Hand-over note: race committee visit

The sailing club's race team wants an autonomous robotic race mark buoy: a small catamaran boat that goes to a satellite position and stays there without an anchor. Every wind shift now costs them a crew and twenty minutes of hauling anchors. Other clubs will follow, so plan on 100 a year.

What they need:
- Hold position within 1 m, and shift when told to from the committee boat.
- 70 N of forward thrust in bursts, for gusts and waves.
- 12 hours on the water at a mean draw of 20 W, from a 14.8 V supply.
- Under 15 kg ready to sail. One person launches it from a slipway.
- Carry 3 kg of club equipment besides: a light, an extra top mark or a spare battery.
- Sailors must see it and read the wind from it. Its top stands at least 1.2 m above the water. Allow 5 N of wind pull up there.
- Boat no more than 1.0 m long and 0.8 m wide with the top gear off. Nothing longer than 1.5 m when packed in a van.
- Draught no more than 0.6 m. Whatever hangs deepest must come off without tools.
- Salt water, sun, -10 to 60 °C. Electrics to IP67.
- A swimmer or boat crew must be able to stop the propulsion by hand on the mark, even if its software has hung.

Cost aim: 1,500 euros a boat for materials, bought parts and outside work. They won't fund expensive tooling for this volume.

The maker is a small marine equipment firm with its own benches and machines. Within reach are foundries, plastics and glassfibre moulders, a sail loft, welders, electronics assemblers, machinists, printing bureaus, sheet-metal shops, forgers, extruders and the usual chandlery and component dealers.

---

**Pushing without an anchor**

I start from the worst load: 15 kg of boat and 3 kg of equipment afloat, 70 N of thrust, and 5 N of wind at the top of a mast.

One steerable thruster could do the pushing. But power rises with thrust to the power 1.5, so 70 N from one duct takes 1.4 times the power of two equal ducts at 35 N each, and it needs a slewing joint under water. Four thrusters could also push sideways, but they double the motors and their controllers. I take two fixed thrusters, 510 mm apart. If astern thrust matches ahead, opposing them gives 35 × 0.51 = 18 N m of yaw, with no rudder. The price is that the boat can't push sideways. It has to turn before it can correct a cross drift.

Each thruster is a flooded outrunner driving a 76 mm propeller directly. A dry motor would need a shaft seal that drags and one day leaks. Here stator and magnets are epoxy coated, and the 5 mm shaft runs in two water-lubricated PPS bushes in one turned 316 tube, which also carries the stator.

The open duct area, between 39 and 20 mm radius, is 3,520 mm². For 35 N the water must move at √(35 / (1,025 × 0.00352)) = 3.1 m/s. At the drive's rated 2,700 rpm a 70 mm pitch advances only 3.15 m/s, which leaves no slip. Full thrust therefore needs more speed. The winding's 270 rpm/V gives 4,000 rpm unloaded at 14.8 V, but load and a draining pack lower that. The ideal power is 35 × 3.1 / 2 = 54 W. If half the shaft power does useful work, that is about 0.3 N m at 3,500 rpm, between the motor's lasting 0.2 and its peak 0.4 N m. Full thrust is a burst.

The struts are 4.76 mm 5052 sheet, bent twice to reach under the hulls. Thrust acts 292 mm below the deck's underside, so each strut passes 35 × 0.292 = 10.2 N m into its four studs. The nozzle also sits 121 mm outboard of the leg and twists it with 4.2 N m, about 12 MPa in the 50 mm wide part.

**Floating and staying upright**

Moulded hulls would need tools that 100 boats a year can't carry within 1,500 euros. Bought inflatable outrigger floats hold 19 litres each. In salt water the pair lifts 39 kg against 18 kg. Each has a sleeve welded through it, so one 20 × 5 mm aluminium tube crosses both, and two screws a hull pull tube and deck together. Each float is ordered with a relief valve near its stern that opens at 0.22 bar, since hot sun would otherwise drive its air to about 0.36 bar.

The deck is 3.04 mm 5052 sheet, 502 × 676 mm and about 2.6 kg. Laser cutting gives its outline and most of its holes without tooling, where a glassfibre deck would need a mould and bonded inserts.

The mast, case and windsock put weight high. By my mass list the centre of mass without a keel lies about 23 mm above the deck, 134 mm above the hulls' centres. With the hulls 255 mm off the centreline, the righting lever vanishes near 62° of heel. Spreading the hulls to the full 0.8 m gains only about 4°. A keel with 2.9 kg of steel at its foot brings the centre down almost to the hulls' centres, and the lever then lasts to nearly 90°. I choose the keel. It ends 620 mm below the deck, which is about 500 mm of draught.

The keel tube is 20 × 3 mm. It hangs 60 mm deep in a head that stays on the boat, on a ball lock pin drawn by hand. An M8 bolt clamps the head to a 12 mm doubler under the deck, through an aluminium cone, so its preload crosses only metal.

**A mast that outlasts a capsize**

A windsock on a free swivel gives both colour and wind direction. The boat's weight times half the hull spacing, 139 N × 0.255 m, divided by a lever of 1.55 m, says that it heels clear at about 23 N at the swivel, and at up to 30 N with its payload aboard. The mast should survive that. A plain 11 × 2 mm tube of 6061-T6 sees 58 MPa at the socket for 5 N, so it would take a set at 21 N. Bedding a 13 × 0.8 mm sleeve over its lower half brings this to 35 MPa, and it springs back from 34 N. The tube runs in one piece, since packing allows 1.5 m and it is 1,302 mm long. No joint then lies where it bends. Its turned socket is pressed into the same doubler. A set collar near the tip stops lashed equipment from sliding up to the swivel.

The sock is polyester, with a 280 mm mouth, a steel hoop and three reflective bands. In a calm it hangs down the mast and its tail still clears the battery case.

**Power, leads and the stop**

20 W for 12 hours is 240 Wh, which a 16 Ah pack just misses with 237 Wh. The 14.8 V, 20 Ah pack holds 296 Wh, and the foam has a second pocket for a spare. The pack is 60 mm high, which leaves room for 13 mm of foam in the lid. It sits in a bought IP67 case on four blind anchors, whose ends seat on the deck. Tightening the deck screws therefore loads neither plastic nor seal.

Two motors at 12 A draw 24 A. The battery lead has two 2.5 mm² cores a pole, so each 16 A contact carries 12 A, or 15 A at the 30 A fuse's rating. The electronics sit in a bought box, with the speed controllers taped to an aluminium heat spreader. Motor leads run down the struts' leading edges under ties to a potted splice in the thruster's top arm. The arm clamps the jacket, so no pull reaches the windings.

The FREE button's normally closed contact clears a latch that cuts the motors' supply. A broken lead or a hung program does the same.

**Making and putting together**

At 200 a year the nozzles and motor housings are printed in ASA, which stands sun and needs no mould. Sheet parts are laser-cut, round fittings are turned, and bars and tubes are sawn. Floats, case, box, motors and propellers are bought.

Thrusters, box and case are fitted out on the bench, and the box and the case's fittings are tested for leaks before they go on the deck. Doubler, box and case go on first, then struts, leads, keel head and cross tube, and the hulls slide on from the sides. Foam, battery and the case's lid follow. Mast and keel come last, the keel at the water's edge. Three screws free a motor forward out of its nozzle with the hull in place, once its lead's ties are cut.

**Against the brief**

- Holding within 1 m, and shifting on command: to be tested. Cross currents are the hard case. An uncorrected satellite fix can itself err by more than 1 m, so the receiver needs corrections.
- 70 N: missed at 2,700 rpm. The drive must be raised to about 3,500 rpm, which takes 3,500 / 270 = 13 V before losses; if a low pack can't give that, the winding must change. To be tested at higher speed.
- 12 hours at 20 W: met by the sum, 20 × 14.8 / 20 = 14.8 hours to an empty new pack. Worn to 80% it gives only 11.8 hours, so it must be replaced sooner. A 16 Ah pack would be 0.35 kg lighter, but 237 / 20 = 11.8 hours falls short, and a spare to cover it would come out of the 3 kg payload. Frost is to be tested: before release a 12-hour run at 20 W must be timed with the pack at -10 °C, where it gives least.
- 14.8 V supply: met, four cells at 3.7 V.
- Under 15 kg: about 14.2 kg by estimate, to be weighed.
- One-person launch: to be tried on a slipway, pinning the keel included.
- 3 kg payload: met low on the deck, with 39 kg of lift for 18 kg. Up the mast 3 kg would cost too much stability, so only light things go there. How light must be worked out, and the club asked if that suits its top mark.
- Top height: met, about 1.45 m above water. The wind shows except in a calm, when the limp sock is also harder to see. If sailors lose it in trials, it needs a fixed top mark.
- 5 N at the top: met, 35 MPa at the mast's worst section against about 240 MPa at yield.
- Size: met, about 900 × 708 mm; the longest packed piece is about 1.33 m.
- Draught: met, about 0.5 m, and the keel comes off by hand.
- IP67: bought enclosures and glands are rated for it; the drilled assemblies are to be tested.
- Salt water and sun: not shown. Stainless screws in bare aluminium need a salt-spray test, and insulation where the aluminium corrodes.
- -10 to 60 °C: to be tested. A float filled to 0.2 bar at 20 °C would reach about 0.36 bar at 60 °C, and one forgotten in the sun could burst, so its relief valve lets out what is above 0.22 bar. Before release that must be tried on a float warmed to 60 °C. Back at 20 °C such a float holds only 1.23 × 293 / 333 - 1.01 = 0.07 bar, so after a hot day it must be topped up before it is launched. A float also sags in frost, so its pressure must be set for the day.
- Hand stop: to be tested.
- 1,500 euros: not costed. Bought floats and enclosures, printed housings and laser-cut sheet serve it, but a priced parts list must settle it.

Some weak spots stay open. The boat won't right itself once fully over, and the club must be asked whether its crews can do it. Ashore without its keel it rests partly on the nozzles, which hang 128 mm below the hulls, so it needs a cradle, which isn't in the model yet. With the whole weight on one hull, the cross tube depends on the deck to share the bending, since its keel bolt hole is a weak section. The deck's share must be worked out, and the tube reinforced there if it falls short. That needs a load test.

design.py (build123d, millimetres) builds the pieces and their assembly, and ends with product, the parts list, where each made piece names the folder of its shop programs. Its other words: bodies: what moves as one, the first standing still; joins: how the copies of a body hold; joints: a tree, each at 0 in the pose drawn; after: joints that move first; holds_by: the pair that keeps a setting, or hand, or load; cables: drawn only; order: each copy with the way it comes from, and how far; show: about six seconds of the product at work; flexes: a piece that bends as the hinge; yearly: how many are made in a year; spec: the ratings, loads, sizes and flows of such a product; drives: what moves each axis; tools: tool points with their payload; balances: it walks, flies, swims or balances. Part 1 of 3:

FILE: design.py
"""Robotic race mark: an inflatable catamaran that holds its position on two ducted thrusters."""

import functools
import math

from build123d import *


# Heights are measured from the top of the deck; +x is the bow.
DECK_Z = 620  # deck above the underside of the ballast
SIDES = (-1, 1)  # starboard, port
UP, DOWN, FORE, AFT, PORT, STARBOARD = (0, 0, 1), (0, 0, -1), (1, 0, 0), (-1, 0, 0), (0, 1, 0), (0, -1, 0)
ON_BASE = (Align.CENTER, Align.CENTER, Align.MIN)
CLEAR = {3: 3.4, 4: 4.5, 5: 5.5, 6: 6.6, 8: 9}  # ISO 273 clearance holes
PITCH = {3: 0.5, 4: 0.7, 5: 0.8, 6: 1, 8: 1.25}
LEAD_IN = 0.4  # chamfer at the mouth of a bore
EDGE_BREAK = 0.4  # chamfer on cut edges that a hand, rope or lead meets

# Deck
DECK_L, DECK_W, DECK_R, DECK_T = 502, 676, 88, 3.04
TRIM_LEG, TRIM_BACK, TRIM_GRIP, TRIM_GAP = 1.5, 2, 6, 26  # the hulls' posts slide in through the gap
HAND_X, HAND_Y, HAND_L, HAND_W, HAND_ANGLE = -188, 146, 106, 72, 35
LASH_X, LASH_Y, LASH_D, AFT_LASH_X, AFT_LASH_Y = 181, 289, 5.2, -226, 75
EYE_X, EYE_Y, EYE_L, EYE_W, EYE_H, EYE_BORE, EYE_PITCH, EYE_SEAT = 227, 262, 32, 12, 24, 14, 22, 22
STUD_X, STUD_Y = -238, (88, 204)
BAR_X, BAR_L, BAR_W, BAR_T, BAR_SCREWS_Y = 212, 360, 20, 5, (146, 169)  # stiffener under the case
ROPE_X, ROPE_Y, ROPE_SPAN, ROPE_D, ROPE_HOLE = 200, 165, 70, 7, 6.6
TIE_X, TIE_Y, TIE_HOLE = -170, 228, 4.8
PUCK_X, PUCK_Y, PUCK_L, PUCK_W, PUCK_H = 51, -234, 34, 44, 14
PLUG_X, PLUG_Y, PLUG_D, PLUG_L, CLIP_REACH, CLIP_Y = -120, -142, 16, 50, 16, -167
DECK_SOCKET, BATTERY_GROMMET, GROMMET_HOLE, GROMMET_W, GROMMET_H = (-36, -155), (24, -34), 18, 21, 18

# Power leads and their M12 connectors to IEC 61076-2-111
BATTERY_LEAD_D, MOTOR_LEAD_D = 9.6, 6.4
BARREL_D, BARREL_L, BARREL_GRIP, SOCKET_HEX, SOCKET_NECK, LEAD_PLUG_D, LEAD_PLUG_L = 12, 11, 9, 4, 9, 17, 46

# Hulls: rows of (back x, back z, keel x, keel z, half width), from amidships to the tip
HULL_Y, HULL_TOP, HULL_WALL = 255, -5.6, 1
HULL_ROWS = [(0, 0, 0, -210, 99), (70, 0, 70, -210, 99), (190, 0, 200, -190, 93), (255, 0, 284, -147, 79), (310, 14, 342, -104, 65),
             (358, 32, 388, -68, 51), (390, 46, 420, -44, 39), (408, 55, 437, -24, 26), (419, 60, 445, -1, 6)]
HULL_CREASE, WELD_W, WELD_H = 4, 2, 0.8  # the welded seam along back and keel
COVER_T, COVER_FIN, COVER_BACK, COVER_KEEL = 0.8, 5, (358, 32), (376, -78)
BOND = 0.1  # glue line under patches, tip covers and valves
BEAM_X, BEAM_Z, BEAM_L, TUBE_D, BEAM_WALL = 4, -31, 674, 20, 5
SLEEVE_D, SLEEVE_BORE = 25, 21.2  # the cross tube's way through the air chamber
SLEEVE_DROP = (SLEEVE_BORE - TUBE_D) / 2  # the hull screws draw the tube against the top of the bore
PATCH_D, PATCH_H, PATCH_T, PATCH_EDGE, BOSS_D, BOSS_END, BOSS_W, BOSS_FOOT, HULL_SCREW_Y = 104, 78, 2.5, 16, 35, 82, 14, 50, 67
VALVE_X, VALVE_Y, VALVE_Z, VALVE_TILT, VALVE_D, VALVE_FLUTES, VALVE_STEM = 282, 14, 5, 14, 46, 8, 16
RELIEF_D = 36  # the relief valve, on a stem like the air valve's

# Struts
STRUT_X, STRUT_W, STRUT_T, STRUT_R = 65, 50, 4.76, 6
STRUT_IN, STRUT_Y, STRUT_OUT, STRUT_DROP = 56, 132, 276, 240
STRUT_ROOT_W, STRUT_TAPER = 70, (20, 120)
STRUT_STUDS_Y, STRUT_STUD_PITCH = (68, 104), 44
LEG_TIES_Z, FOOT_TIES_Y, TIE_W, TIE_T = (-150, -205), (170, 225), 4.6, 1

# Thrusters: z runs forward from the nozzle's lip
NOZZLE_L, NOZZLE_R, NOZZLE_WAIST, DUCT_R, LIP_R = 45, 48.5, 46.5, 39, 43.5
PAD_Y, PAD_Z, PAD_W, PAD_PITCH = 52, -24, 28, 19
HUB_R, HUB_IN, HUB_HALF = 20, 17, 5
FOOT_R, FOOT_IN, FOOT_W, FOOT_L, FOOT_SCREW_Z, FOOT_PLAY = 44, 36, 8, 11, -5.5, 0.2
WEB_Z, WEB_T, WEB_BOSS, WEB_BORE = HUB_HALF, 4, 14.2, 11
STEM_D, STEM_END, STEM_SPIGOT, STEM_FLANGE, STEM_FLANGE_T = 9.95, -22, 10.9, 15, 1.5
STEM_FRONT = WEB_Z + STEM_FLANGE_T
BUSH_BORE, BUSH_D, BUSH_L, BUSH_FLANGE, BUSH_T = 5, 7, 5, 11, 1
STATOR_D, STATOR_BORE, STATOR_Z, STATOR_L, SLOTS, POLES = 28, 10, -6, 14, 12, 14
RING_D, RING_BORE, RING_Z, AIR_GAP = 35, 32.6, -5.5, 0.4
BELL_FRONT, BELL_STEP, BELL_BACK, BELL_BOSS, BELL_SCREW_R = -24, -27, -29, 10, 10
SHAFT_D, SHAFT_FIT, SHAFT_TIP, END_PLAY = 4.96, 5.025, 15.5, 0.2
COLLAR_D, COLLAR_L, COLLAR_BORE = 10, 6, 5  # DIN 705
PROP_D, PROP_PITCH, PROP_Z, PROP_BACK, BLADES, BLADE_EDGE = 76, 70, -21, -32, 3, 0.6
BLADE_ROWS = [(14, 20, 4), (21, 27, 3.4), (30, 33, 2.7), (39, 29, 2)]  # radius, chord, thickness
NOSE_L, NOSE_SCREW_R, NOSE_SEAT = 40, 15, 14
LEAD_R, TAILS_D, TAILS_END, SPLICE_D, SPLICE_L, LEAD_PLAY = 12.5, 5, -1, 7.6, 8, 0.6
SPLICE_R, GRIP_RIBS_R, GRIP_BITE, GUARD_R, GUARD_W = 18, (29, 33), 0.5, 36, 13  # the lead's way up the top arm, from the axis
GUARD_AFT, GUARD_FORE = (7.5, 14), (26, 8)  # depth of the base's and the nose cone's half, at root and tip
TAIL_L, TAIL_HUB_Z, TAIL_WEB, VANE_T, VANE_L = 25, -33, 4, 2.4, 11
INSERT_D, INSERT_L, TAP_PILOT = 4, 6, 2.4  # M3 heat-set insert; pilot of a 2.9 screw
THRUSTER_X = STRUT_X - PAD_Z
THRUSTER_Z = -DECK_T - STRUT_DROP - PAD_Y

# Keel: a cone on deck takes its bolt
CONE_D, CONE_TOP, CONE_H, CONE_FOOT = 21, 16, 72, 12
DOUBLER_L, DOUBLER_W, DOUBLER_T, DOUBLER_STUD_PITCH = 80, 40, 12, (64, 24)
NECK_D, NECK_H, HEAD_L, HEAD_TOP_D, HEAD_RELIEF, HEAD_THREAD = 32, 26, 120, 28, 2, 22
BALLAST_D, BALLAST_H, BALLAST_R, DRAIN_D = 90, 62, 16, 10
KEEL_WALL, TUBE_HOLE, KEEL_SOCKET, KEEL_BOLT = 3, 20.5, 45, 13
HEAD_BORE, HEAD_SOCKET, HEAD_WAIST = 20.24, 60, 29.8  # the bore is a 51/64 inch drill's; the waist suits the pin's grip
PIN_D, PIN_GRIP, PIN_TIP, PIN_BALL, PIN_OVER, PIN_HOLE, PIN_Z = 6, 30, 7, 2.2, 7, 6.1, 36  # ball lock pin, from the socket's mouth
PIN_SHOULDER, KNOB_D, KNOB_H, KNOB_EYE, PIN_TRAVEL, TETHER_D, TETHER_Y = 2, 18, 13, 6, 2.5, 1.5, 32
CORD_D, CORD_LOOP_R = 4, 11
HEAD_TOP = -DECK_T - DOUBLER_T
HEAD_SEAT = BEAM_Z - HEAD_TOP
KEEL_TOP = HEAD_TOP - HEAD_L + HEAD_SOCKET
KEEL_L = DECK_Z + KEEL_TOP - (BALLAST_H + NECK_H - KEEL_SOCKET)

# Mast
MAST_X, MAST_D, MAST_WALL, MAST_L, MAST_PLAY = -16, 11, 2, 1302, 0.2
LOWER_D, LOWER_WALL, LOWER_L = 13, 0.8, 650  # the sleeve on its lower half
SOCKET_D, SOCKET_H, SOCKET_FLOOR, SOCKET_SCREW_Z = 18, 64, 20, 40
STEP_D, STEP_FIT, STEP_L, STEP_DRAIN = 16, 0.06, 11.5, 5  # the socket's spigot, pressed into the doubler
STOP_D, STOP_H, STOP_Z = 19, 13, 1295
TIP_D, TIP_H, TIP_SOCKET, JOURNAL_D, JOURNAL_L = 21, 11, 8, 10, 18.4
SWIVEL_H, SWIVEL_PLAY, ARM_W, ARM_T, ARM_HOLE, ARM_HOLE_X, ARM_ROOT = 18, 0.3, 12, 4.5, 6, 22, 6
MAST_TOP = SOCKET_FLOOR + MAST_L
SWIVEL_Z = MAST_TOP - TIP_SOCKET + TIP_H

# Windsock: each cone is two rows of (distance from the mouth, inside radius)
MOUTH_R, FLARE_ROWS, SOCK_ROWS, CASING_ROWS = 140, [(28, 140), (70, 122)], [(70, 122), (900, 98)], [(0, 139.5), (42, 133.4)]
SEAM_ALLOWANCE = 10  # turned inside
CLOTH_T, SOCK_DROOP, HEM_W, HOOP_WIRE = 0.5, 17, 28, 3
BAND_W, BAND_FIRST, BAND_PITCH = 56, 122, 290
BAND_Z = [BAND_FIRST + k * BAND_PITCH for k in range(3)]
STRAP_T, STRAP_W, STRAP_NECK, STRAP_R, STRAP_LAP, STRAP_REACH, BUNDLE_L, BUNDLE_HALF = 1, 22, 12, 3, 20, 100, 24, 7
LOOP_W, LOOP_L, LOOP_T, LOOP_FREE, WRAP_W = 10, 22, 2, 6, 18
HOOK_WIRE, HOOK_R, HOOK_L, HOOK_EYE, HOOK_ANGLE, LINK_R = 2, 6, 27, 3, 66, 8.5

# Control box
BOX_X, BOX_L, BOX_W, BOX_H, BOX_LID_H, BOX_WALL, BOX_R, POST_W, POST_INSET = -100, 120, 200, 46, 14, 3, 5, 15, 7.5
LID_FIELD, LID_FIELD_DEPTH, LID_SEAM = (104, 168), 0.5, 0.3
SIDE_GLANDS_X, SIDE_GLAND_Z = (-120, -80), 21
FRONT_GLANDS_Y, FRONT_GLAND_Z = (-72, 30), 27
FLOOR_SOCKETS, FLOOR_SOCKET_HOLE = [(-86, -8), (-58, -8)], 24  # battery, port motor
BUTTONS_Y, BUTTON_Z, BUTTON_D, BUTTON_DEPTH, BUTTON_TRAVEL = (10, 54), 30, 16, 20, 2
ENTRY_SEAL_T, ENTRY_SEAT = 1, 0.8  # rubber washer under each gland and button, free and squeezed
PLATE_L, PLATE_W, PLATE_T, PLATE_Z, GLAND_ROOM, BOSS_PITCH = 108, 188, 2.28, 8, 16, (72, 180)
RADIO_NOTCH_X, RADIO_NOTCH = -92, (44, 30)
STANDOFF_D, STANDOFF_L, PCB_T, PCB_R, PCB_HOLE, PCB_INSET = 4.2, 8, 1.6, 2, 3.2, 4
POWER_AT, POWER_SIZE = (-124, -41), (54, 80)
CONTROL_AT, CONTROL_SIZE = (-90, 50), (72, 66)
ESC_AT, ESC_L, ESC_W, ESC_H = [(-82, -50), (-58, -46)], 34, 17, 10
MODEM_AT, MODEM_L, MODEM_W, MODEM_H = (-140, 42), 50, 20, 6
AERIAL_AT, AERIAL_SIZE = (-138, 20), (21, 96, 0.3)
PLATE_TOP = PLATE_Z + PLATE_T
PCB_Z = PLATE_Z + STANDOFF_L

# Battery case
CASE_X, CASE_L, CASE_W, CASE_H, CASE_R, CASE_WALL, CASE_DRAFT = 138, 186, 254, 80, 14, 3, 2
CASE_RIM, CASE_RIM_H, CASE_LID_H, LID_ROOM, CASE_RIB, CASE_RIB_H = 3, 7, 29, 24, 5, 3
TUB_RIBS_Y, LID_RIBS_Y = (76.5, 111.5), (82, 106)
LID_FLUTE, LID_FLUTE_Y, LID_BLEND, STRIP_L = (100, 7), 89, 1.2, 140
HINGE_X, HINGE_Z, KNUCKLE_R, CASE_PIN_D = -108, 83, 6, 4
LATCH_X, LATCH_Z, LATCH_W, LATCH_Y = 99, 56, 18, 94
KEEPER_END, KEEPER_PAST, LATCH_BACK, HOOK_T, HOOK_LAP = 3, 1.5, 9.3, 4, 2.5  # from the latch's pin
RIDGE_X, RIDGE_Z, BARB, TONGUE_T, TONGUE_ROOT, TONGUE_TIP, TONGUE_LIFT = -3.2, 38, 0.7, 1.3, 7.3, -5.6, 7
HANDLE_X, HANDLE_Z, HANDLE_W, HANDLE_L, HANDLE_ARM, HANDLE_ANGLE = 103, 60, 124, 58, 11, 52
ELBOW_Z, ELBOW_W, CASE_VENT_Y, CASE_WALL_BOSS = 52, 20, -61.5, 6
CASE_BOLT_Y, CASE_AFT_BOLT = 95, (65, 36)
BATTERY_L, BATTERY_W, BATTERY_H, POCKETS_X, POCKET_Y = 193, 76, 60, (-34, 46), 20
FOAM_L, FOAM_W, FOAM_FLOOR, FOAM_T, LID_FOAM, FOAM_GRIP = 180, 248, 15, 20, 13, 1
LEAD_NOTCH, BAY_X, BAY_Y = 26, 62, -86
FUSE_AT, FUSE_SIZE, XT_AT, XT_SIZE = (-40, -110), (30, 16, 28), (4, -105), (36, 21, 11)
CASE_Z = 4  # it stands on its anchors, and the deck drains under it
ANCHOR_HEX, ANCHOR_D, ANCHOR_PITCH, ANCHOR_MALE, ANCHOR_H, ANCHOR_THREAD = 19, 12, 1, 6, 18, 11
ANCHOR_NUT, ANCHOR_SEAL, ANCHOR_SEAT = (17, 3), (18, 2), 1.6  # across flats and height; the washer's diameter and thickness, and that as squeezed


def at(x, y, z, way=UP, across=None):
    """A place measured from the middle of the deck's top, with its z along way."""
    return Location(Plane((x, y, DECK_Z + z), x_dir=across or (FORE if way[0] == 0 else PORT), z_dir=way))


def turned(points):
    """A solid of revolution about z from (radius, z) corners."""
    with BuildPart() as part:
        with BuildSketch(Plane.XZ):
            Polygon(*points, align=None)
        revolve(axis=Axis.Z)
    return part.part


def rod(d, start, way, length):
    """A round bar, or the hole that it leaves."""
    return Solid.make_cylinder(d / 2, length, Plane(start, z_dir=way))


def tube(d, bore, length):
    with BuildPart() as part:
        with BuildSketch():
            Circle(d / 2)
            Circle(bore / 2, mode=Mode.SUBTRACT)
        extrude(amount=length)
    return part.part


def hexagon(across, z, height):
    with BuildPart() as part:
        with BuildSketch(Plane.XY.offset(z)):
            RegularPolygon(across / 2, 6, major_radius=False)
        extrude(amount=height)
    return part.part


def corners(x, y):
    return [(i * x, j * y) for i in SIDES for j in SIDES]


# ---------------------------------------------------------------- deck

BOX_POSTS = corners(BOX_L / 2 - POST_INSET, BOX_W / 2 - POST_INSET)
STRUT_STUDS = [(STRUT_X + x, y) for row in STRUT_STUDS_Y for x, y in corners(STRUT_STUD_PITCH / 2, row)]
DOUBLER_STUDS = corners(DOUBLER_STUD_PITCH[0] / 2, DOUBLER_STUD_PITCH[1] / 2)
CASE_BOLTS = [(BAR_X, s * CASE_BOLT_Y) for s in SIDES]
AFT_CASE_BOLTS = [(CASE_AFT_BOLT[0], s * CASE_AFT_BOLT[1]) for s in SIDES]
BAR_SCREWS = [(BAR_X, s * y) for s in SIDES for y in BAR_SCREWS_Y]
HULL_SCREWS = [(BEAM_X, s * HULL_Y + k * HULL_SCREW_Y) for s in SIDES for k in SIDES]
STUDS = [(STUD_X, s * y) for s in SIDES for y in STUD_Y]
EYE_SCREWS = [(x + k * EYE_PITCH / 2, y) for x, y in corners(EYE_X, EYE_Y) for k in SIDES]
CLIP_SCREW = (PLUG_X + CLIP_REACH, CLIP_Y)
OPEN_HOLES = [  # no head or barb covers their edges
    (LASH_D, corners(LASH_X, LASH_Y) + [(AFT_LASH_X, s * AFT_LASH_Y) for s in SIDES]),
    (ROPE_HOLE, [(ROPE_X + x, y) for x, y in corners(ROPE_SPAN / 2, ROPE_Y)]),
    (SOCKET_D + 0.6, [(MAST_X, 0)]),
    (FLOOR_SOCKET_HOLE, FLOOR_SOCKETS),
]
DECK_HOLES = [
    (5, STRUT_STUDS + DOUBLER_STUDS),  # flush studs
    (CLEAR[5], AFT_CASE_BOLTS + CASE_BOLTS + BAR_SCREWS + HULL_SCREWS + STUDS),
    (CLEAR[4], [(BOX_X + x, y) for x, y in BOX_POSTS] + [CLIP_SCREW]),
    (CLEAR[8], [(BEAM_X, 0)]),
    (TIE_HOLE, [(TIE_X, s * TIE_Y) for s in SIDES]),
    (GROMMET_HOLE, [BATTERY_GROMMET]),
    (16.2, [DECK_SOCKET]),
    (3, EYE_SCREWS),  # tapped M3
]


def deck_blank(holes):
    with BuildSketch() as blank:
        RectangleRounded(DECK_L, DECK_W, DECK_R)
        for side in SIDES:
            with Locations((HAND_X, side * HAND_Y)):
                SlotOverall(HAND_L, HAND_W, rotation=side * HAND_ANGLE, mode=Mode.SUBTRACT)
        for d, places in holes:
            with Locations(*places):
                Circle(d / 2, mode=Mode.SUBTRACT)
    return blank.sketch


def make_deck():
    with BuildPart() as deck:
        extrude(deck_blank(OPEN_HOLES), DECK_T)
        chamfer(deck.edges().filter_by(Plane.XY), EDGE_BREAK)
        for d, places in DECK_HOLES:
            with Locations(*[(x, y, DECK_T) for x, y in places]):
                Hole(d / 2)
    return deck.part


def edge_trim(outline, out):
    """A rubber U-section round an edge; outline(grow) draws the edge, and out is 1 where the sheet lies inside it."""
    with BuildPart() as trim:
        extrude(Plane.XY.offset(-TRIM_LEG) * outline(TRIM_BACK if out > 0 else TRIM_GRIP), DECK_T + 2 * TRIM_LEG)
        extrude(Plane.XY.offset(-TRIM_LEG) * outline(-TRIM_GRIP if out > 0 else -TRIM_BACK), DECK_T + 2 * TRIM_LEG, mode=Mode.SUBTRACT)
        fillet(trim.edges().filter_by(Plane.XY), 1.2)
        extrude(outline(0) if out > 0 else outline(2 * TRIM_GRIP) - outline(0), DECK_T, mode=Mode.SUBTRACT)
    return trim.part


def deck_outline(grow):
    with BuildSketch() as outline:
        RectangleRounded(DECK_L + 2 * grow, DECK_W + 2 * grow, DECK_R + grow)
    return outline.sketch


def hand_outline(grow):
    with BuildSketch() as outline:
        SlotOverall(HAND_L + 2 * grow, HAND_W + 2 * grow)
    return outline.sketch


def make_deck_trim():
    """The forward half; the after one is the same."""
    with BuildPart() as trim:
        add(edge_trim(deck_outline, 1))
        split(bisect_by=Plane.YZ.offset(TRIM_GAP / 2))
    return trim.part


def make_hand_trim():
    return edge_trim(hand_outline, -1)


def make_corner_eye():
    with BuildPart() as eye:
        with BuildSketch():
            RectangleRounded(EYE_L, EYE_W, 2)
        extrude(amount=EYE_H)
        with Locations(*[(k * EYE_PITCH / 2, 0, EYE_H) for k in SIDES]):
            CounterBoreHole(CLEAR[3] / 2, 3.25, EYE_H - EYE_SEAT)
        add(rod(EYE_BORE, (0, -EYE_W, EYE_H / 2), PORT, 2 * EYE_W), mode=Mode.SUBTRACT)
    return eye.part


def make_bow_bar():
    with BuildPart() as bar:
        Box(BAR_W, BAR_L, BAR_T, align=ON_BASE)
        with Locations(*[(0, y, BAR_T) for _, y in CASE_BOLTS + BAR_SCREWS]):
            Hole(CLEAR[5] / 2)
    return bar.part


def make_lifting_loop():
    half, knot = ROPE_SPAN / 2, 6.5
    under = -DECK_T - math.sqrt(knot**2 - (ROPE_HOLE / 2 + EDGE_BREAK) ** 2)
    with BuildPart() as rope:
        with BuildLine(Plane.XZ):
            Line((-half, under), (-half, 2))
            ThreePointArc((-half, 2), (0, 2 + half), (half, 2))
            Line((half, 2), (half, under))
        with BuildSketch(Plane((-half, 0, under))):
            Circle(ROPE_D / 2)
        sweep()
        with Locations((-half, 0, under), (half, 0, under)):  # stopper knots
            Sphere(knot)
    return rope.part


def make_push_tie():
    r = TIE_HOLE / 2
    with BuildPart() as tie:
        Box(6, 6, 5, align=ON_BASE)
        add(turned([(0, 0), (r - 0.1, 0), (r - 0.1, -DECK_T), (r + 0.4, -DECK_T), (1.2, -DECK_T - 2), (0, -DECK_T - 2)]))
        with BuildSketch(Plane((0, 0, 3), x_dir=PORT, z_dir=(5, 0, 3))):
            Rectangle(2.5, 1)
        extrude(amount=30)
    return tie.part


def make_gnss_antenna():
    with BuildPart() as puck:
        with BuildSketch():
            RectangleRounded(PUCK_L, PUCK_W, 6)
        extrude(amount=PUCK_H)
        fillet(puck.faces().sort_by(Axis.Z)[-1].edges(), 3)
    return puck.part


def make_service_plug():
    r = PLUG_D / 2
    return turned([(0, 0), (3.5, 0), (r - 2, 8), (r, 10), (r, 33), (r - 1, 33), (r - 1, 35), (r + 0.5, 35), (r + 0.5, PLUG_L - 1), (r - 1, PLUG_L), (0, PLUG_L)])


def make_p_clip():
    r, t = PLUG_D / 2, 1
    with BuildPart() as clip:
        with BuildSketch(Plane.XZ):
            with Locations((0, r + t)):
                Circle(r + t)
            Rectangle(CLIP_REACH + 5, 2 * t, align=Align.MIN)
            with Locations((0, r + t)):
                Circle(r, mode=Mode.SUBTRACT)
        extrude(amount=5, both=True)
        add(rod(CLEAR[4], (CLIP_REACH, 0, 0), UP, 2 * t), mode=Mode.SUBTRACT)
    return clip.part


def make_deck_socket():
    """Moulded onto the starboard motor's lead from the box; its barrel points down through the deck."""
    end = -SOCKET_NECK - BARREL_L
    return turned([(0, end), (BARREL_D / 2, end), (BARREL_D / 2, -SOCKET_NECK), (8, -SOCKET_NECK), (8, 0), (10, 0), (10, 1.5), (4.5, 2.5), (4, 4), (0, 4)])


def make_floor_socket():
    with BuildPart() as socket:
        add([rod(16, (0, 0, 0), DOWN, 8), rod(19, (0, 0, 0), UP, 1), hexagon(19, 1, SOCKET_HEX - 1), rod(BARREL_D, (0, 0, SOCKET_HEX), UP, BARREL_L)])
    return socket.part


def make_lead_plug():
    """Its coupling ring opens toward -z, with the barrel's end at the origin."""
    r, end = LEAD_PLUG_D / 2, LEAD_PLUG_L - BARREL_GRIP
    return turned([(0, 0), (BARREL_D / 2, 0), (BARREL_D / 2, -BARREL_GRIP), (r, -BARREL_GRIP), (r, 3), (r - 1.5, 3), (r - 1.5, 5), (r, 5), (r, end - 10), (r - 2, end), (0, end)])


def make_deck_grommet():
    """It is slit, and closes round the battery lead once its plug has passed the deck."""
    r = GROMMET_HOLE / 2
    with BuildPart() as grommet:
        with BuildSketch():
            RectangleRounded(GROMMET_W, GROMMET_W, 3)
        extrude(amount=GROMMET_H)
        chamfer(grommet.faces().sort_by(Axis.Z)[-1].edges(), 1.5)
        add(turned([(0, 0), (r, 0), (r, -DECK_T), (r + 0.8, -DECK_T), (r - 0.5, -DECK_T - 3), (0, -DECK_T - 3)]))
        add(rod(BATTERY_LEAD_D + 0.2, (0, 0, GROMMET_H), DOWN, 2 * GROMMET_H), mode=Mode.SUBTRACT)
    return grommet.part


# ---------------------------------------------------------------- hulls
# Each hull is a kayak's outrigger float, bought whole: two flat panels of PVC-coated polyester, 1100 g/m2, welded edge to edge all round,
# with sleeve, patches, tip covers and valves on, and leak-tested. The air rounds it out at 0.2 bar; it is drawn without the seam's puckers

def hull_row(u):
    """The row at u, counted in rows from amidships, on curves that never overshoot."""
    rows = [(-HULL_ROWS[1][0], HULL_ROWS[1][1], -HULL_ROWS[1][2], *HULL_ROWS[1][3:]), *HULL_ROWS]
    rows.append(tuple(2 * b - a for a, b in zip(*rows[-2:])))
    k = min(int(abs(u)), len(HULL_ROWS) - 2)
    t = abs(u) - k
    mean = lambda p, q: 2 * p * q / (p + q) if p * q > 0 else 0
    row = [(1 + 2 * t) * (1 - t) ** 2 * b + t * (1 - t) ** 2 * mean(b - a, c - b) + t * t * (3 - 2 * t) * c + t * t * (t - 1) * mean(c - b, d - c)
           for a, b, c, d in zip(*rows[k:k + 4])]
    return [v * math.copysign(1, u) if i in (0, 2) else v for i, v in enumerate(row)]


def hull_point(u, turn):
    """A point of the port skin: turn runs from 0 at the back seam to 1 at the keel seam."""
    back_x, back_z, keel_x, keel_z, half = hull_row(u)
    first = math.radians(HULL_CREASE)
    angle = first + turn * (math.pi - 2 * first)
    along = (1 - math.cos(angle) / math.cos(first)) / 2
    return Vector(back_x + (keel_x - back_x) * along, half * (math.sin(angle) - math.sin(first)) / (1 - math.sin(first)), back_z + (keel_z - back_z) * along)


def hull_section(u, grow):
    """Points of a section's port half from seam to seam, grown square to the skin."""
    down = (hull_point(u, 1) - hull_point(u, 0)).normalized()
    ahead = down.cross(Vector(PORT))
    points, tip = [], abs(u) == len(HULL_ROWS) - 1
    for turn in [k / 14 for k in range(15)]:
        way = (hull_point(u, turn + 1e-4) - hull_point(u, turn - 1e-4)).normalized()
        normal = (hull_point(u + 1e-3, turn) - hull_point(u - 1e-3, turn)).cross(way).normalized()
        flat = normal - ahead * normal.dot(ahead)
        point = hull_point(u, turn) + (flat + ahead * math.copysign(1, u)) * grow if tip else hull_point(u, turn) + flat * (grow / flat.length**2)
        if turn in (0, 1):
            point -= way * (point.Y / way.Y)
        points.append(point)
    return points


@functools.cache
def hull_body(grow=0.0):
    """The hull, grown square to its skin; the air ends half a row short of the tips, which are welded flat."""
    last = 4 * (len(HULL_ROWS) - 1) - (2 if grow < 0 else 0)
    port = Face.make_surface_from_array_of_points([hull_section(k / 4, grow) for k in range(-last, last + 1)], tol=0.05, min_deg=3, max_deg=3)
    tips = [Face(Wire([edge, edge.mirror(Plane.XZ)])) for edge in port.edges().sort_by(SortBy.LENGTH)[:2]]
    return Solid(Shell([port, port.mirror(Plane.XZ), *tips]))


SLEEVE_Z, PAD_TOP = BEAM_Z - SLEEVE_DROP - HULL_TOP, -DECK_T - BEAM_Z + SLEEVE_DROP
HALVES = [Rot(0, 0, turn) for turn in (0, 180)]  # port and bow, starboard and stern
VALVE_PLACE = Pos(VALVE_X, VALVE_Y, VALVE_Z) * Rot(0, -VALVE_TILT, 0)
RELIEF_PLACE = HALVES[1] * VALVE_PLACE  # the same place at the stern
COVER_SLANT = math.degrees(math.atan2(COVER_KEEL[0] - COVER_BACK[0], COVER_BACK[1] - COVER_KEEL[1]))
COVER_PLACE = Pos(COVER_BACK[0], 0, COVER_BACK[1]) * Rot(0, -COVER_SLANT, 0)


def seam_line(turn, steps, height):
    """Points that stand height off the back (0) or keel (1) seam, in the hull's middle plane."""
    ways = [(hull_point(u, turn) - hull_point(u - 0.01, turn)).normalized() for u in steps]
    return [hull_point(u, turn) + way.cross(Vector(PORT)) * (1 - 2 * turn) * height for u, way in zip(steps, ways)]


def weld_bead():
    """The seam's ridge, from one tip cover to the other."""
    back, keel = [seam_line(turn, [k / 4 for k in range(-26, 27)], WELD_H) for turn in (0, 1)]
    outline = Face(Wire([Edge.make_spline(back), Edge.make_line(back[-1], keel[-1]), Edge.make_spline(keel), Edge.make_line(keel[0], back[0])]))
    with BuildPart() as bead:
        extrude(Pos(0, -WELD_W / 2, 0) * outline, WELD_W, dir=PORT)
        for half in HALVES:
            split(bisect_by=Plane(half * COVER_PLACE * Plane.YZ.offset(-BOND).location), keep=Keep.BOTTOM)
        add([place * rod(d + 1, (0, 0, -15), UP, 30) for place, d in ((VALVE_PLACE, VALVE_D), (RELIEF_PLACE, RELIEF_D))], mode=Mode.SUBTRACT)
    return bead.part


def make_hull_skin():
    """One air chamber; the sleeve is welded through it, and the two valves shut its only openings."""
    axis = (0, -HULL_Y / 2, SLEEVE_Z), PORT, HULL_Y
    with BuildPart() as skin:
        add([hull_body(), weld_bead()])
        add(hull_body(-HULL_WALL) - rod(SLEEVE_D, *axis), mode=Mode.SUBTRACT)
        add([rod(SLEEVE_BORE, *axis), *[place * rod(VALVE_STEM, (0, 0, -15), UP, 30) for place in (VALVE_PLACE, RELIEF_PLACE)]], mode=Mode.SUBTRACT)
    return skin.part


def fin_outline(width):
    """The weld's edge round the tip, in the hull's middle plane."""
    back, keel = [seam_line(turn, [k / 2 for k in range(8, 2 * len(HULL_ROWS) - 1)], width) for turn in (0, 1)]
    top, bottom = [hull_point(len(HULL_ROWS) - 1, turn) for turn in (0, 1)]
    nose = (top + bottom) / 2 + (bottom - top).normalized().cross(Vector(PORT)) * (width + 1)
    return Face(Wire([Edge.make_spline(back), Edge.make_three_point_arc(back[-1], nose, keel[-1]), Edge.make_spline(keel), Edge.make_line(keel[0], back[0])]))


@functools.cache
def make_tip_cover():
    with BuildPart() as cover:
        add(COVER_PLACE.inverse() * hull_body(BOND + COVER_T))
        extrude(COVER_PLACE.inverse() * fin_outline(COVER_FIN + COVER_T), COVER_T, both=True)
        add(COVER_PLACE.inverse() * hull_body(BOND), mode=Mode.SUBTRACT)
        split(bisect_by=Plane.YZ)
    return cover.part


def hull_waist(grow):
    """The straight middle of the hull, about the sleeve's axis."""
    port = Edge.make_spline(hull_section(0, grow))
    return Solid.extrude(Pos(-PATCH_D, 0, -SLEEVE_Z) * Face(Wire([port, port.mirror(Plane.XZ)])), (2 * PATCH_D, 0, 0))


@functools.cache
def make_hull_patch():
    """Its origin is on the sleeve's axis, in the hull's middle plane. The screw lies outboard of the skin, clear of the air."""
    reach = BOSS_END - PATCH_EDGE
    with BuildPart() as outline:
        for y, grow in ((0, 2), (2 * reach, -2)):
            with BuildSketch(Plane.XZ.offset(-y)):
                Ellipse(PATCH_D / 2 + grow, PATCH_H / 2 + grow)
        loft()
    with BuildPart() as patch:
        add(hull_waist(BOND + PATCH_T))
        add(outline.part, mode=Mode.INTERSECT)
        add(Solid.make_cone(BOSS_D / 2 - 1, BOSS_D / 2, reach, Plane((0, BOSS_END, 0), z_dir=STARBOARD)))
        with BuildSketch(Plane.XZ.offset(3 - BOSS_END)):  # the boss flares to its foot
            Polygon((-BOSS_FOOT / 2, -BOSS_D / 2), (BOSS_FOOT / 2, -BOSS_D / 2), (BOSS_D / 2 - 3, 4), (3 - BOSS_D / 2, 4), align=None)
        extrude(amount=reach / 2, taper=-1)
        with BuildSketch(Plane.XY.offset(PAD_TOP)):  # a rib and a post bear on the deck
            Polygon((-3, PATCH_EDGE), (3, PATCH_EDGE), (2, BOSS_END - 1), (-2, BOSS_END - 1), align=None)
            with Locations((0, HULL_SCREW_Y)):
                Circle(BOSS_W / 2)
        extrude(amount=-PAD_TOP / 2, taper=-1)
        with BuildSketch(Plane.YZ):  # a ramp at each end of the rib leads it under the deck
            for y, way in ((PATCH_EDGE, 1), (BOSS_END - 1, -1)):
                Polygon(*[(y - way, PAD_TOP - 1.2), (y + 5 * way, PAD_TOP), (y - way, PAD_TOP)][::way], align=None)
        extrude(amount=4, both=True, mode=Mode.SUBTRACT)
        add(hull_waist(BOND), mode=Mode.SUBTRACT)
        split(bisect_by=Plane.XZ.offset(-PATCH_EDGE), keep=Keep.BOTTOM)
        add([rod(SLEEVE_BORE, (0, 0, 0), PORT, BOSS_END), rod(CLEAR[5], (0, HULL_SCREW_Y, 0), UP, PAD_TOP)], mode=Mode.SUBTRACT)
        add(Solid.make_cone(SLEEVE_BORE / 2 + 1, SLEEVE_BORE / 2 - 1, 2, Plane((0, BOSS_END, 0), z_dir=STARBOARD)), mode=Mode.SUBTRACT)  # lead-in
    return patch.part


def make_air_valve():
    r = VALVE_D / 2
    with BuildPart() as valve:
        add(turned([(0, -10), (r, -10), (r, 3), (19, 5), (19, 9), (21, 9), (21, 13), (17, 15), (16, 27), (13, 30), (0, 30)]))
        add(VALVE_PLACE.inverse() * hull_body(BOND), mode=Mode.SUBTRACT)
        add(rod(VALVE_STEM, (0, 0, 3), DOWN, 18))
        with Locations((0, 0, 29)):  # grip of the cap
            Box(24, 5, 7, align=ON_BASE)
        with BuildSketch(Plane.XY.offset(16)):  # flutes round it
            with PolarLocations(18.5, VALVE_FLUTES, 180 / VALVE_FLUTES):
                Circle(3.5)
        extrude(amount=14, mode=Mode.SUBTRACT)
    return valve.part


def make_relief_valve():
    """Drawn shut; it lets air out above 0.22 bar, so that a float left in the sun can't burst."""
    r = RELIEF_D / 2
    with BuildPart() as valve:
        add(turned([(0, -10), (r, -10), (r, 3), (r - 2, 5), (0, 5)]))
        add(VALVE_PLACE.inverse() * hull_body(BOND), mode=Mode.SUBTRACT)
        add(rod(VALVE_STEM, (0, 0, 3), DOWN, 18))
    return valve.part


def make_cross_tube():
    with BuildPart() as beam:
        add(Pos(0, 0, -BEAM_L / 2) * tube(TUBE_D, TUBE_D - 2 * BEAM_WALL, BEAM_L))
        chamfer(beam.edges().filter_by(GeomType.CIRCLE), EDGE_BREAK)
        for _, y in HULL_SCREWS:  # tapped M5
            add(rod(5, (0, 0, y), PORT, TUBE_D), mode=Mode.SUBTRACT)
        add(rod(CLEAR[8], (0, -TUBE_D, 0), PORT, 2 * TUBE_D), mode=Mode.SUBTRACT)
    return beam.part


# ---------------------------------------------------------------- windsock
# Every part is cut flat; the cones are sectors, closed by a seam along their underside. Only the long seam's allowances are drawn

def sock_radius(z):
    (z0, r0), (z1, r1) = SOCK_ROWS
    return r0 + (r1 - r0) * (z - z0) / (z1 - z0)


def cloth_cone(rows):
    """Cloth over two (z, radius) rows."""
    (z0, r0), (z1, r1) = rows
    thick = CLOTH_T * math.hypot(1, (r1 - r0) / (z1 - z0))
    return turned([(r0, z0), (r1, z1), (r1 + thick, z1), (r0 + thick, z0)])


def band_rows(k):
    return [(z, sock_radius(BAND_Z[k] + z) + CLOTH_T) for z in (0, BAND_W)]


def make_windsock():
    (z0, r0), (z1, r1), t = *SOCK_ROWS, CLOTH_T
    seam = Vector(0, r1 - r0, z1 - z0)
    mouth = Plane((0, r0 - t / 10, z0), x_dir=FORE, z_dir=seam)
    with BuildPart() as sock:
        add(cloth_cone(SOCK_ROWS))
        with BuildSketch(mouth):
            Rectangle(4 * t, 4 * t)
        extrude(amount=seam.length + t, both=True, mode=Mode.SUBTRACT)
        with BuildSketch(mouth):  # both edges turn inward at the seam
            for r, mode in ((2 * t, Mode.ADD), (t, Mode.SUBTRACT)):
                with Locations((-2 * t, -t), (2 * t, -t)):
                    Circle(r, mode=mode)
            Rectangle(4 * t + 0.2, 2 * t, mode=Mode.INTERSECT)
            with Locations((0, -t / 2)):
                Rectangle(2 * t, SEAM_ALLOWANCE - t / 2, align=(Align.CENTER, Align.MAX))
        extrude(amount=seam.length)
    return sock.part


def make_sock_flare():
    return cloth_cone(FLARE_ROWS)


def make_front_band():
    return cloth_cone(band_rows(0))


def make_middle_band():
    return cloth_cone(band_rows(1))


def make_tail_band():
    return cloth_cone(band_rows(2))


HEM_R = MOUTH_R
STRAP_RISE = HEM_R + CLOTH_T - BUNDLE_HALF
STRAP_ANGLE = math.degrees(math.atan2(STRAP_RISE, STRAP_REACH))
STRAP_CUT = (STRAP_R + STRAP_T / 2) * math.tan(math.radians(STRAP_ANGLE / 2))
STRAP_SPAN = math.hypot(STRAP_RISE, STRAP_REACH) - 2 * STRAP_CUT
WRAP_R = math.hypot(BUNDLE_HALF + STRAP_T, STRAP_NECK / 2)
BUNDLE_Z = -STRAP_REACH - BUNDLE_L - STRAP_CUT


def make_hem():
    return tube(2 * (HEM_R + CLOTH_T), 2 * HEM_R, HEM_W)


def make_hoop_casing():  # holds the hoop inside the mouth
    return cloth_cone(CASING_ROWS)


def make_hoop():
    with BuildPart() as hoop:
        Torus(MOUTH_R - HOOP_WIRE / 2, HOOP_WIRE / 2)
    return hoop.part


def make_bridle_strap():
    """Lies along x from the bundle, and rises in z to the hem."""
    t, rise, bend, mid = STRAP_T, Vector(1, 0).rotate(Axis.Z, STRAP_ANGLE), STRAP_R + STRAP_T / 2, STRAP_T / 2
    knees = [Vector(BUNDLE_L, mid), Vector(BUNDLE_L + STRAP_REACH, STRAP_RISE + mid)]
    with BuildPart() as strap:
        with BuildSketch(Plane.XZ):
            with BuildLine():
                FilletPolyline((0, mid), *knees, knees[1] + Vector(STRAP_LAP, 0), radius=bend)
                offset(amount=mid, kind=Kind.INTERSECTION)
            make_face()
            Rectangle(knees[1].X + STRAP_LAP, 2 * STRAP_RISE, align=Align.MIN, mode=Mode.INTERSECT)
        extrude(amount=STRAP_NECK / 2, both=True)
        foot = knees[0] + rise * STRAP_CUT
        with BuildSketch(Plane((foot.X, 0, foot.Y), x_dir=(rise.X, 0, rise.Y), z_dir=(-rise.Y, 0, rise.X))):
            Polygon(*strap_flare(0), align=None)
        extrude(amount=mid, both=True)
    return strap.part


def strap_flare(start):
    """Outline of the strap's free span, which is gathered at both ends."""
    half = [(start + 2, STRAP_NECK / 2), (start + 30, STRAP_W / 2), (start + STRAP_SPAN - 20, STRAP_W / 2), (start + STRAP_SPAN - 2, STRAP_NECK / 2)]
    return [(x, -y) for x, y in half] + half[::-1]


def make_bridle_loop():
    """A closed loop of webbing, folded round the ring at the origin; it runs along x."""
    with BuildPart() as loop:
        with BuildSketch():
            for r, mode in ((BUNDLE_HALF, Mode.ADD), (BUNDLE_HALF - LOOP_T, Mode.SUBTRACT)):
                SlotCenterPoint((LOOP_L / 2, 0), (0, 0), 2 * r, mode=mode)
        extrude(amount=LOOP_W / 2, both=True)
    return loop.part


def make_bridle_wrap():
    return tube(2 * (WRAP_R + CLOTH_T), 2 * WRAP_R, WRAP_W)


def make_bridle_ring():
    with BuildPart() as ring:
        Torus(LINK_R, HOOK_WIRE / 2)
    return ring.part


def make_snap_hook():
    """The wide end is centred on the origin, and the small eye hangs along -z, turned a quarter."""
    foot, wire = HOOK_L - 2 * HOOK_EYE, HOOK_WIRE / 2
    with BuildPart() as hook:
        flank = Vector(HOOK_R, 0).rotate(Axis.Z, -math.degrees(math.asin((HOOK_R - 1.4) / foot)))
        with BuildLine(Plane.XZ):
            Line((1.4, -foot), flank)
            ThreePointArc(flank, (0, HOOK_R), (-flank.X, flank.Y))
            Line((-flank.X, flank.Y), (-1.4, -foot))
        with BuildSketch(Plane((1.4, 0, -foot), z_dir=(flank.X - 1.4, 0, flank.Y + foot))):
            Circle(wire)
        sweep(transition=Transition.ROUND)
        add(rod(6, (0, 0, -foot - 3.4), UP, 5.4))
        with Locations((0, 0, -HOOK_L)):
            Torus(HOOK_EYE, wire, rotation=(0, 90, 0))
    return hook.part


# ---------------------------------------------------------------- mast
# The mast is one tube from foot to tip, so no joint carries its moment; a sleeve doubles the lower half.
# It springs back from 34 N at the swivel; the boat heels clear at 23 N, and at 30 N with its payload

def make_mast_socket():
    """It passes through the deck, and its shoulder seats on the doubler."""
    r, bore, spigot, end = SOCKET_D / 2, (LOWER_D + MAST_PLAY) / 2, (STEP_D + STEP_FIT) / 2, -DECK_T - STEP_L
    with BuildPart() as socket:
        add(turned([(STEP_DRAIN / 2, end), (spigot - 0.5, end), (spigot, end + 0.5), (spigot, -DECK_T), (r, -DECK_T), (r, SOCKET_H - 0.5), (r - 0.5, SOCKET_H),
                    (bore + LEAD_IN, SOCKET_H), (bore, SOCKET_H - LEAD_IN), (bore, SOCKET_FLOOR), (STEP_DRAIN / 2, SOCKET_FLOOR)]))
        add(rod(3, (0, 0, SOCKET_SCREW_Z), STARBOARD, r), mode=Mode.SUBTRACT)
    return socket.part


def make_mast_tube():
    return tube(MAST_D, MAST_D - 2 * MAST_WALL, MAST_L)


def make_mast_sleeve():
    return tube(LOWER_D, LOWER_D - 2 * LOWER_WALL, LOWER_L)


def collar(d, bore, length):
    """A set collar with its M3 hole along -y."""
    with BuildPart() as ring:
        add(tube(d, bore, length))
        chamfer(ring.edges().filter_by(GeomType.CIRCLE), LEAD_IN)
        add(rod(3, (0, 0, length / 2), STARBOARD, d), mode=Mode.SUBTRACT)
    return ring.part


def make_mast_collar():
    return collar(STOP_D, MAST_D + MAST_PLAY, STOP_H)


def make_mast_tip():
    r, top = JOURNAL_D / 2, TIP_H + JOURNAL_L
    bore = (MAST_D + MAST_PLAY) / 2
    with BuildPart() as tip:
        add(turned([(bore, LEAD_IN), (bore + LEAD_IN, 0), (TIP_D / 2 - 0.5, 0), (TIP_D / 2, 0.5), (TIP_D / 2, TIP_H - 2), (r + 2, TIP_H - 2), (r + 2, TIP_H), (r, TIP_H), (r, top - 0.5), (r - 0.5, top),
                    (2, top), (2, TIP_SOCKET), (bore, TIP_SOCKET)]))  # tapped M4 through the journal
        add(rod(3, (0, 0, TIP_SOCKET / 2), PORT, TIP_D), mode=Mode.SUBTRACT)
    return tip.part


def make_swivel():
    with BuildPart() as swivel:
        Cylinder(TIP_D / 2, SWIVEL_H, align=ON_BASE)
        with BuildSketch() as arm:
            SlotCenterPoint((-ARM_HOLE_X / 2, 0), (0, 0), ARM_W)
            Circle(TIP_D / 2)
            fillet([v for v in arm.vertices() if -ARM_HOLE_X / 2 < v.X < 0], ARM_ROOT)
        extrude(amount=ARM_T)
        with Locations((0, 0, SWIVEL_H)):
            CounterSinkHole((JOURNAL_D + SWIVEL_PLAY) / 2, (JOURNAL_D + SWIVEL_PLAY) / 2 + LEAD_IN, counter_sink_angle=90)
            with Locations((-ARM_HOLE_X, 0)):
                Hole(ARM_HOLE / 2)
    return swivel.part


# ---------------------------------------------------------------- keel

KEEL_HOLES = [(KEEL_L - HEAD_SOCKET + PIN_Z, PIN_OVER + 0.1), (KEEL_SOCKET - KEEL_BOLT, CLEAR[6])]  # height and diameter: the pin's, which is found blind, and the screw's

def make_keel_cone():
    """Metal, since the keel bolt's preload passes through it."""
    return turned([(CLEAR[8] / 2, 0), (CONE_D / 2, 0), (CONE_D / 2, CONE_FOOT), (CONE_TOP / 2, CONE_H), (CLEAR[8] / 2, CONE_H)])


def make_lanyard():
    """A turn round the keel bolt's head, and its loop."""
    turn = (CAP_HEAD[8][0] + CORD_D) / 2
    with BuildPart() as cord:
        Torus(turn, CORD_D / 2)
        with Locations(Rot(0, 0, 125) * Pos(turn + 1, 0, 1) * Rot(0, -15, 0) * Pos(CORD_LOOP_R, 0, 0) * Rot(25, 0, 0)):
            Torus(CORD_LOOP_R, CORD_D / 2 - 0.1)
    return cord.part


def make_deck_doubler():  # the mast's step; it spreads the moments of keel and mast into the deck
    with BuildPart() as doubler:
        Box(DOUBLER_L, DOUBLER_W, DOUBLER_T, align=ON_BASE)
        with Locations((MAST_X, 0, DOUBLER_T)):
            CounterSinkHole(STEP_D / 2, STEP_D / 2 + LEAD_IN, counter_sink_angle=90)
        for d, places in ((8, [(BEAM_X, 0)]), (5, DOUBLER_STUDS)):
            with Locations(*[(x, y, DOUBLER_T) for x, y in places]):
                Hole(CLEAR[d] / 2)
    return doubler.part


def make_keel_head():
    """It stays on the boat; the keel hangs in its socket on a pin that comes out by hand."""
    r, top, waist, bore = NECK_D / 2, HEAD_TOP_D / 2, HEAD_WAIST / 2, HEAD_BORE / 2
    floor, roof = HEAD_SEAT - TUBE_D / 2 - HEAD_THREAD - 6, HEAD_SOCKET - HEAD_L
    with BuildPart() as head:
        add(turned([(CLEAR[8] / 2, 0), (top - 0.5, 0), (top, -0.5), (top, -HEAD_RELIEF), (r, top - r - HEAD_RELIEF), (r, roof + r - waist), (waist, roof), (waist, 1 - HEAD_L), (waist - 1, -HEAD_L),
                    (bore + LEAD_IN, -HEAD_L), (bore, LEAD_IN - HEAD_L), (bore, roof), (0, roof),
                    (0, floor - 2), (3.4, floor), (3.4, floor + 6), (4, floor + 6), (4, HEAD_SEAT), (CLEAR[8] / 2, HEAD_SEAT)]))  # tapped M8
        add(rod(TUBE_HOLE, (0, -r, HEAD_SEAT), PORT, 2 * r), mode=Mode.SUBTRACT)
        add(rod(PIN_HOLE, (-r, 0, PIN_Z - HEAD_L), FORE, 2 * r), mode=Mode.SUBTRACT)
    return head.part


def make_keel_pin():
    """Its shoulder seats on z = 0; the balls are drawn out, as they lock."""
    r, end = PIN_D / 2, -PIN_GRIP - PIN_TIP
    with BuildPart() as pin:
        add(turned([(0, end), (r - 0.9, end), (r, end + 0.9), (r, 0), (5, 0), (5, PIN_SHOULDER), (r, PIN_SHOULDER), (r, PIN_SHOULDER + KNOB_H / 2), (0, PIN_SHOULDER + KNOB_H / 2)]))
        with Locations(*[(0, k * (PIN_OVER - PIN_BALL) / 2, -PIN_GRIP - 0.4 * PIN_BALL) for k in SIDES]):
            Sphere(PIN_BALL / 2)
    return pin.part


def make_pin_handle():
    with BuildPart() as handle:
        add(rod(KNOB_D, (0, 0, PIN_SHOULDER), UP, KNOB_H))
        fillet(handle.edges().filter_by(GeomType.CIRCLE), 1.5)
        add([rod(PIN_D, (0, 0, PIN_SHOULDER), UP, KNOB_H / 2), rod(PIN_D + 0.3, (0, 0, PIN_SHOULDER + KNOB_H), DOWN, PIN_TRAVEL + 2.2)], mode=Mode.SUBTRACT)
        add(rod(3, (-KNOB_D, KNOB_EYE, PIN_SHOULDER + KNOB_H / 2), FORE, 2 * KNOB_D), mode=Mode.SUBTRACT)  # eye of its tether
    return handle.part


def make_pin_button():
    with BuildPart() as button:
        add(rod(PIN_D, (0, 0, PIN_SHOULDER + KNOB_H - 2), UP, PIN_TRAVEL + 3))
        fillet(button.faces().sort_by(Axis.Z)[-1].edges(), 0.6)
    return button.part


def make_keel_tube():
    with BuildPart() as keel:
        add(tube(TUBE_D, TUBE_D - 2 * KEEL_WALL, KEEL_L))
        for z, d in KEEL_HOLES:
            add(rod(d, (0, -TUBE_D, z), PORT, 2 * TUBE_D), mode=Mode.SUBTRACT)
    return keel.part


def make_ballast():
    top = BALLAST_H + NECK_H
    with BuildPart() as ballast:
        Cylinder(BALLAST_D / 2, BALLAST_H, align=ON_BASE)
        fillet(ballast.edges().filter_by(GeomType.CIRCLE), BALLAST_R)
        add(turned([(0, 0), (NECK_D / 2, 0), (NECK_D / 2, top - 1), (NECK_D / 2 - 1, top), (0, top)]))
        with Locations((0, 0, top)):
            CounterSinkHole(TUBE_HOLE / 2, TUBE_HOLE / 2 + LEAD_IN, KEEL_SOCKET, 90)
            Hole(DRAIN_D / 2)
        add(rod(CLEAR[6], (0, -NECK_D, top - KEEL_BOLT), PORT, 2 * NECK_D), mode=Mode.SUBTRACT)
    return ballast.part


# ---------------------------------------------------------------- thrusters

PAD_HOLES = [(x, PAD_Z + z) for x, z in corners(PAD_PITCH / 2, PAD_PITCH / 2)]
QUARTERS = (0, 90, 180, 270)
SCREWED_ARMS = (0, 180, 270)  # the top arm only lies in its pocket, so the motor comes out with the hull on


def make_strut():
    """The port strut; its origin lies on the deck's underside, on the centreline."""
    t = STRUT_T
    with BuildPart() as strut:
        with BuildSketch(Plane.YZ) as side:
            Polygon((STRUT_IN, 0), (STRUT_IN, -t), (STRUT_Y, -t), (STRUT_Y, -STRUT_DROP), (STRUT_OUT, -STRUT_DROP), (STRUT_OUT, t - STRUT_DROP),
                    (STRUT_Y + t, t - STRUT_DROP), (STRUT_Y + t, 0), align=None)
            for corner, r in (((STRUT_Y, -t), STRUT_R), ((STRUT_Y + t, 0), STRUT_R + t), ((STRUT_Y + t, t - STRUT_DROP), STRUT_R), ((STRUT_Y, -STRUT_DROP), STRUT_R + t)):
                fillet(side.vertices().sort_by_distance(corner)[0], r)
        extrude(amount=STRUT_ROOT_W / 2, both=True)
        with BuildSketch(Plane.XZ):  # the leg is widest where it bends most
            edge = [(STRUT_ROOT_W / 2, 0), (STRUT_ROOT_W / 2, -STRUT_TAPER[0]), (STRUT_W / 2, -STRUT_TAPER[1]), (STRUT_W / 2, -STRUT_DROP)]
            Polygon(*[(-x, z) for x, z in edge], *edge[::-1], align=None)
        extrude(amount=-STRUT_OUT, mode=Mode.INTERSECT)
        for y in (STRUT_IN, STRUT_OUT):
            fillet([e for e in strut.edges().filter_by(Axis.Z) if abs(e.center().Y - y) < 0.1], STRUT_R)
        add([rod(CLEAR[5], (x - STRUT_X, y, 0), DOWN, t) for x, y in STRUT_STUDS if y > 0], mode=Mode.SUBTRACT)
        for x, y in corners(PAD_PITCH / 2, PAD_PITCH / 2):
            add(rod(CLEAR[3], (x, HULL_Y + y, -STRUT_DROP), UP, t), mode=Mode.SUBTRACT)
    return strut.part


def make_strut_tie():
    """Round the strut and the motor's lead on its leading edge; the origin is the middle of the strut's section."""
    lead = (STRUT_W + MOTOR_LEAD_D) / 2
    with BuildPart() as tie:
        for grow, mode in ((TIE_T, Mode.ADD), (0, Mode.SUBTRACT)):
            with BuildSketch():
                side = [(-STRUT_W / 2 - grow, STRUT_T / 2 + grow), (STRUT_W / 2 - 2, STRUT_T / 2 + grow), (lead, MOTOR_LEAD_D / 2 + grow)]
                Polygon(*[(x, -y) for x, y in side], *side[::-1], align=None)
                with Locations((lead, 0)):
                    Circle(MOTOR_LEAD_D / 2 + grow)
            extrude(amount=TIE_W / 2, both=True, mode=mode)
        with Locations((-STRUT_W / 2 - 2.5, 0, 0)):  # its head lies in the wake
            Box(4, STRUT_T + 1, TIE_W + 2)
    return tie.part


def lead_guard(depths, way):
    """Half of the streamlined guard that takes the lead across the intake, along the top arm; way is 1 for the half before the joint."""
    with BuildPart() as guard:
        for r, depth in zip((LEAD_R, GUARD_R), depths):
            with BuildSketch(Plane((0, r, HUB_HALF), x_dir=FORE, z_dir=(0, -way, 0))):
                Ellipse(GUARD_W / 2, depth)
                split(bisect_by=Plane.XZ, keep=Keep.BOTTOM)
        loft()
    return guard.part


def lead_way():
    """Half in the base and half in the nose cone: a pocket for the splice, then two ribs that bite the jacket as the nose screws are tightened."""
    pocket, bore, bite, shoulder = (SPLICE_D + LEAD_PLAY) / 2, (MOTOR_LEAD_D + LEAD_PLAY) / 2, MOTOR_LEAD_D / 2 - GRIP_BITE, SPLICE_R + SPLICE_L + 0.5
    ribs = [corner for r in GRIP_RIBS_R for corner in ((bore, r - 1.3), (bite, r - 0.5), (bite, r + 0.5), (bore, r + 1.3))]
    return Pos(0, 0, HUB_HALF) * Rot(-90, 0, 0) * turned([(0, LEAD_R), (pocket, LEAD_R), (pocket, shoulder), (bore, shoulder), *ribs, (bore, GUARD_R - 1), (bore + 0.6, GUARD_R), (0, GUARD_R)])


def make_nozzle():
    end = -NOZZLE_L
    with BuildPart() as nozzle:
        with BuildSketch(Plane.XZ):
            with BuildLine():
                Polyline((LIP_R, 0), (NOZZLE_R - 2, 0))
                RadiusArc((NOZZLE_R - 2, 0), (NOZZLE_R, -2), 2)
                Polyline((NOZZLE_R, -2), (NOZZLE_R, -11), (NOZZLE_WAIST, -19), (NOZZLE_WAIST, end + 4), (NOZZLE_WAIST - 1, end), (DUCT_R + 3, end))
                TangentArc((DUCT_R, end + 14), (DUCT_R + 3, end), tangent=(0, -1))
                Line((DUCT_R, end + 14), (DUCT_R, -FOOT_L))
                TangentArc((DUCT_R, -FOOT_L), (LIP_R, 0), tangent=(0, 1))
            make_face()
        revolve(axis=Axis.Z)
        with BuildSketch(Plane.XZ.offset(-PAD_Y)):  # mounting pad
            with Locations((0, (end + PAD_Z + PAD_W / 2) / 2)):
                RectangleRounded(PAD_W, PAD_Z + PAD_W / 2 - end, 1)
        extrude(amount=PAD_Y - DUCT_R - 3)
        with BuildSketch(Plane.XY.offset(end)):  # vanes and the tail's hub
            for turn in (45, 135):
                Rectangle(2 * DUCT_R + 8, VANE_T, rotation=turn)
        extrude(amount=VANE_L)
        add(rod(2 * HUB_R, (0, 0, end), UP, TAIL_HUB_Z - end))
        add(rod(2 * HUB_IN, (0, 0, end + TAIL_WEB), UP, NOZZLE_L), mode=Mode.SUBTRACT)
        for x in (-BELL_SCREW_R, BELL_SCREW_R):
            add(rod(CLEAR[3], (x, 0, end), UP, TAIL_WEB), mode=Mode.SUBTRACT)
        for turn in QUARTERS:  # a pocket for each arm
            with Locations(Rot(0, 0, turn) * Pos(DUCT_R - 2, 0, -FOOT_L)):
                Box(FOOT_R + FOOT_PLAY - DUCT_R + 2, FOOT_W + 2 * FOOT_PLAY, FOOT_L + 1, align=(Align.MIN, Align.CENTER, Align.MIN), mode=Mode.SUBTRACT)
        for turn in SCREWED_ARMS:
            with Locations(Rot(0, 0, turn) * Pos(NOZZLE_R, 0, FOOT_SCREW_Z) * Rot(0, 90, 0)):
                CounterBoreHole(CLEAR[3] / 2, 3.2, 1.5, 6)
        for x, z in PAD_HOLES:
            add(rod(INSERT_D, (x, PAD_Y, z), STARBOARD, INSERT_L + 2), mode=Mode.SUBTRACT)
    return nozzle.part
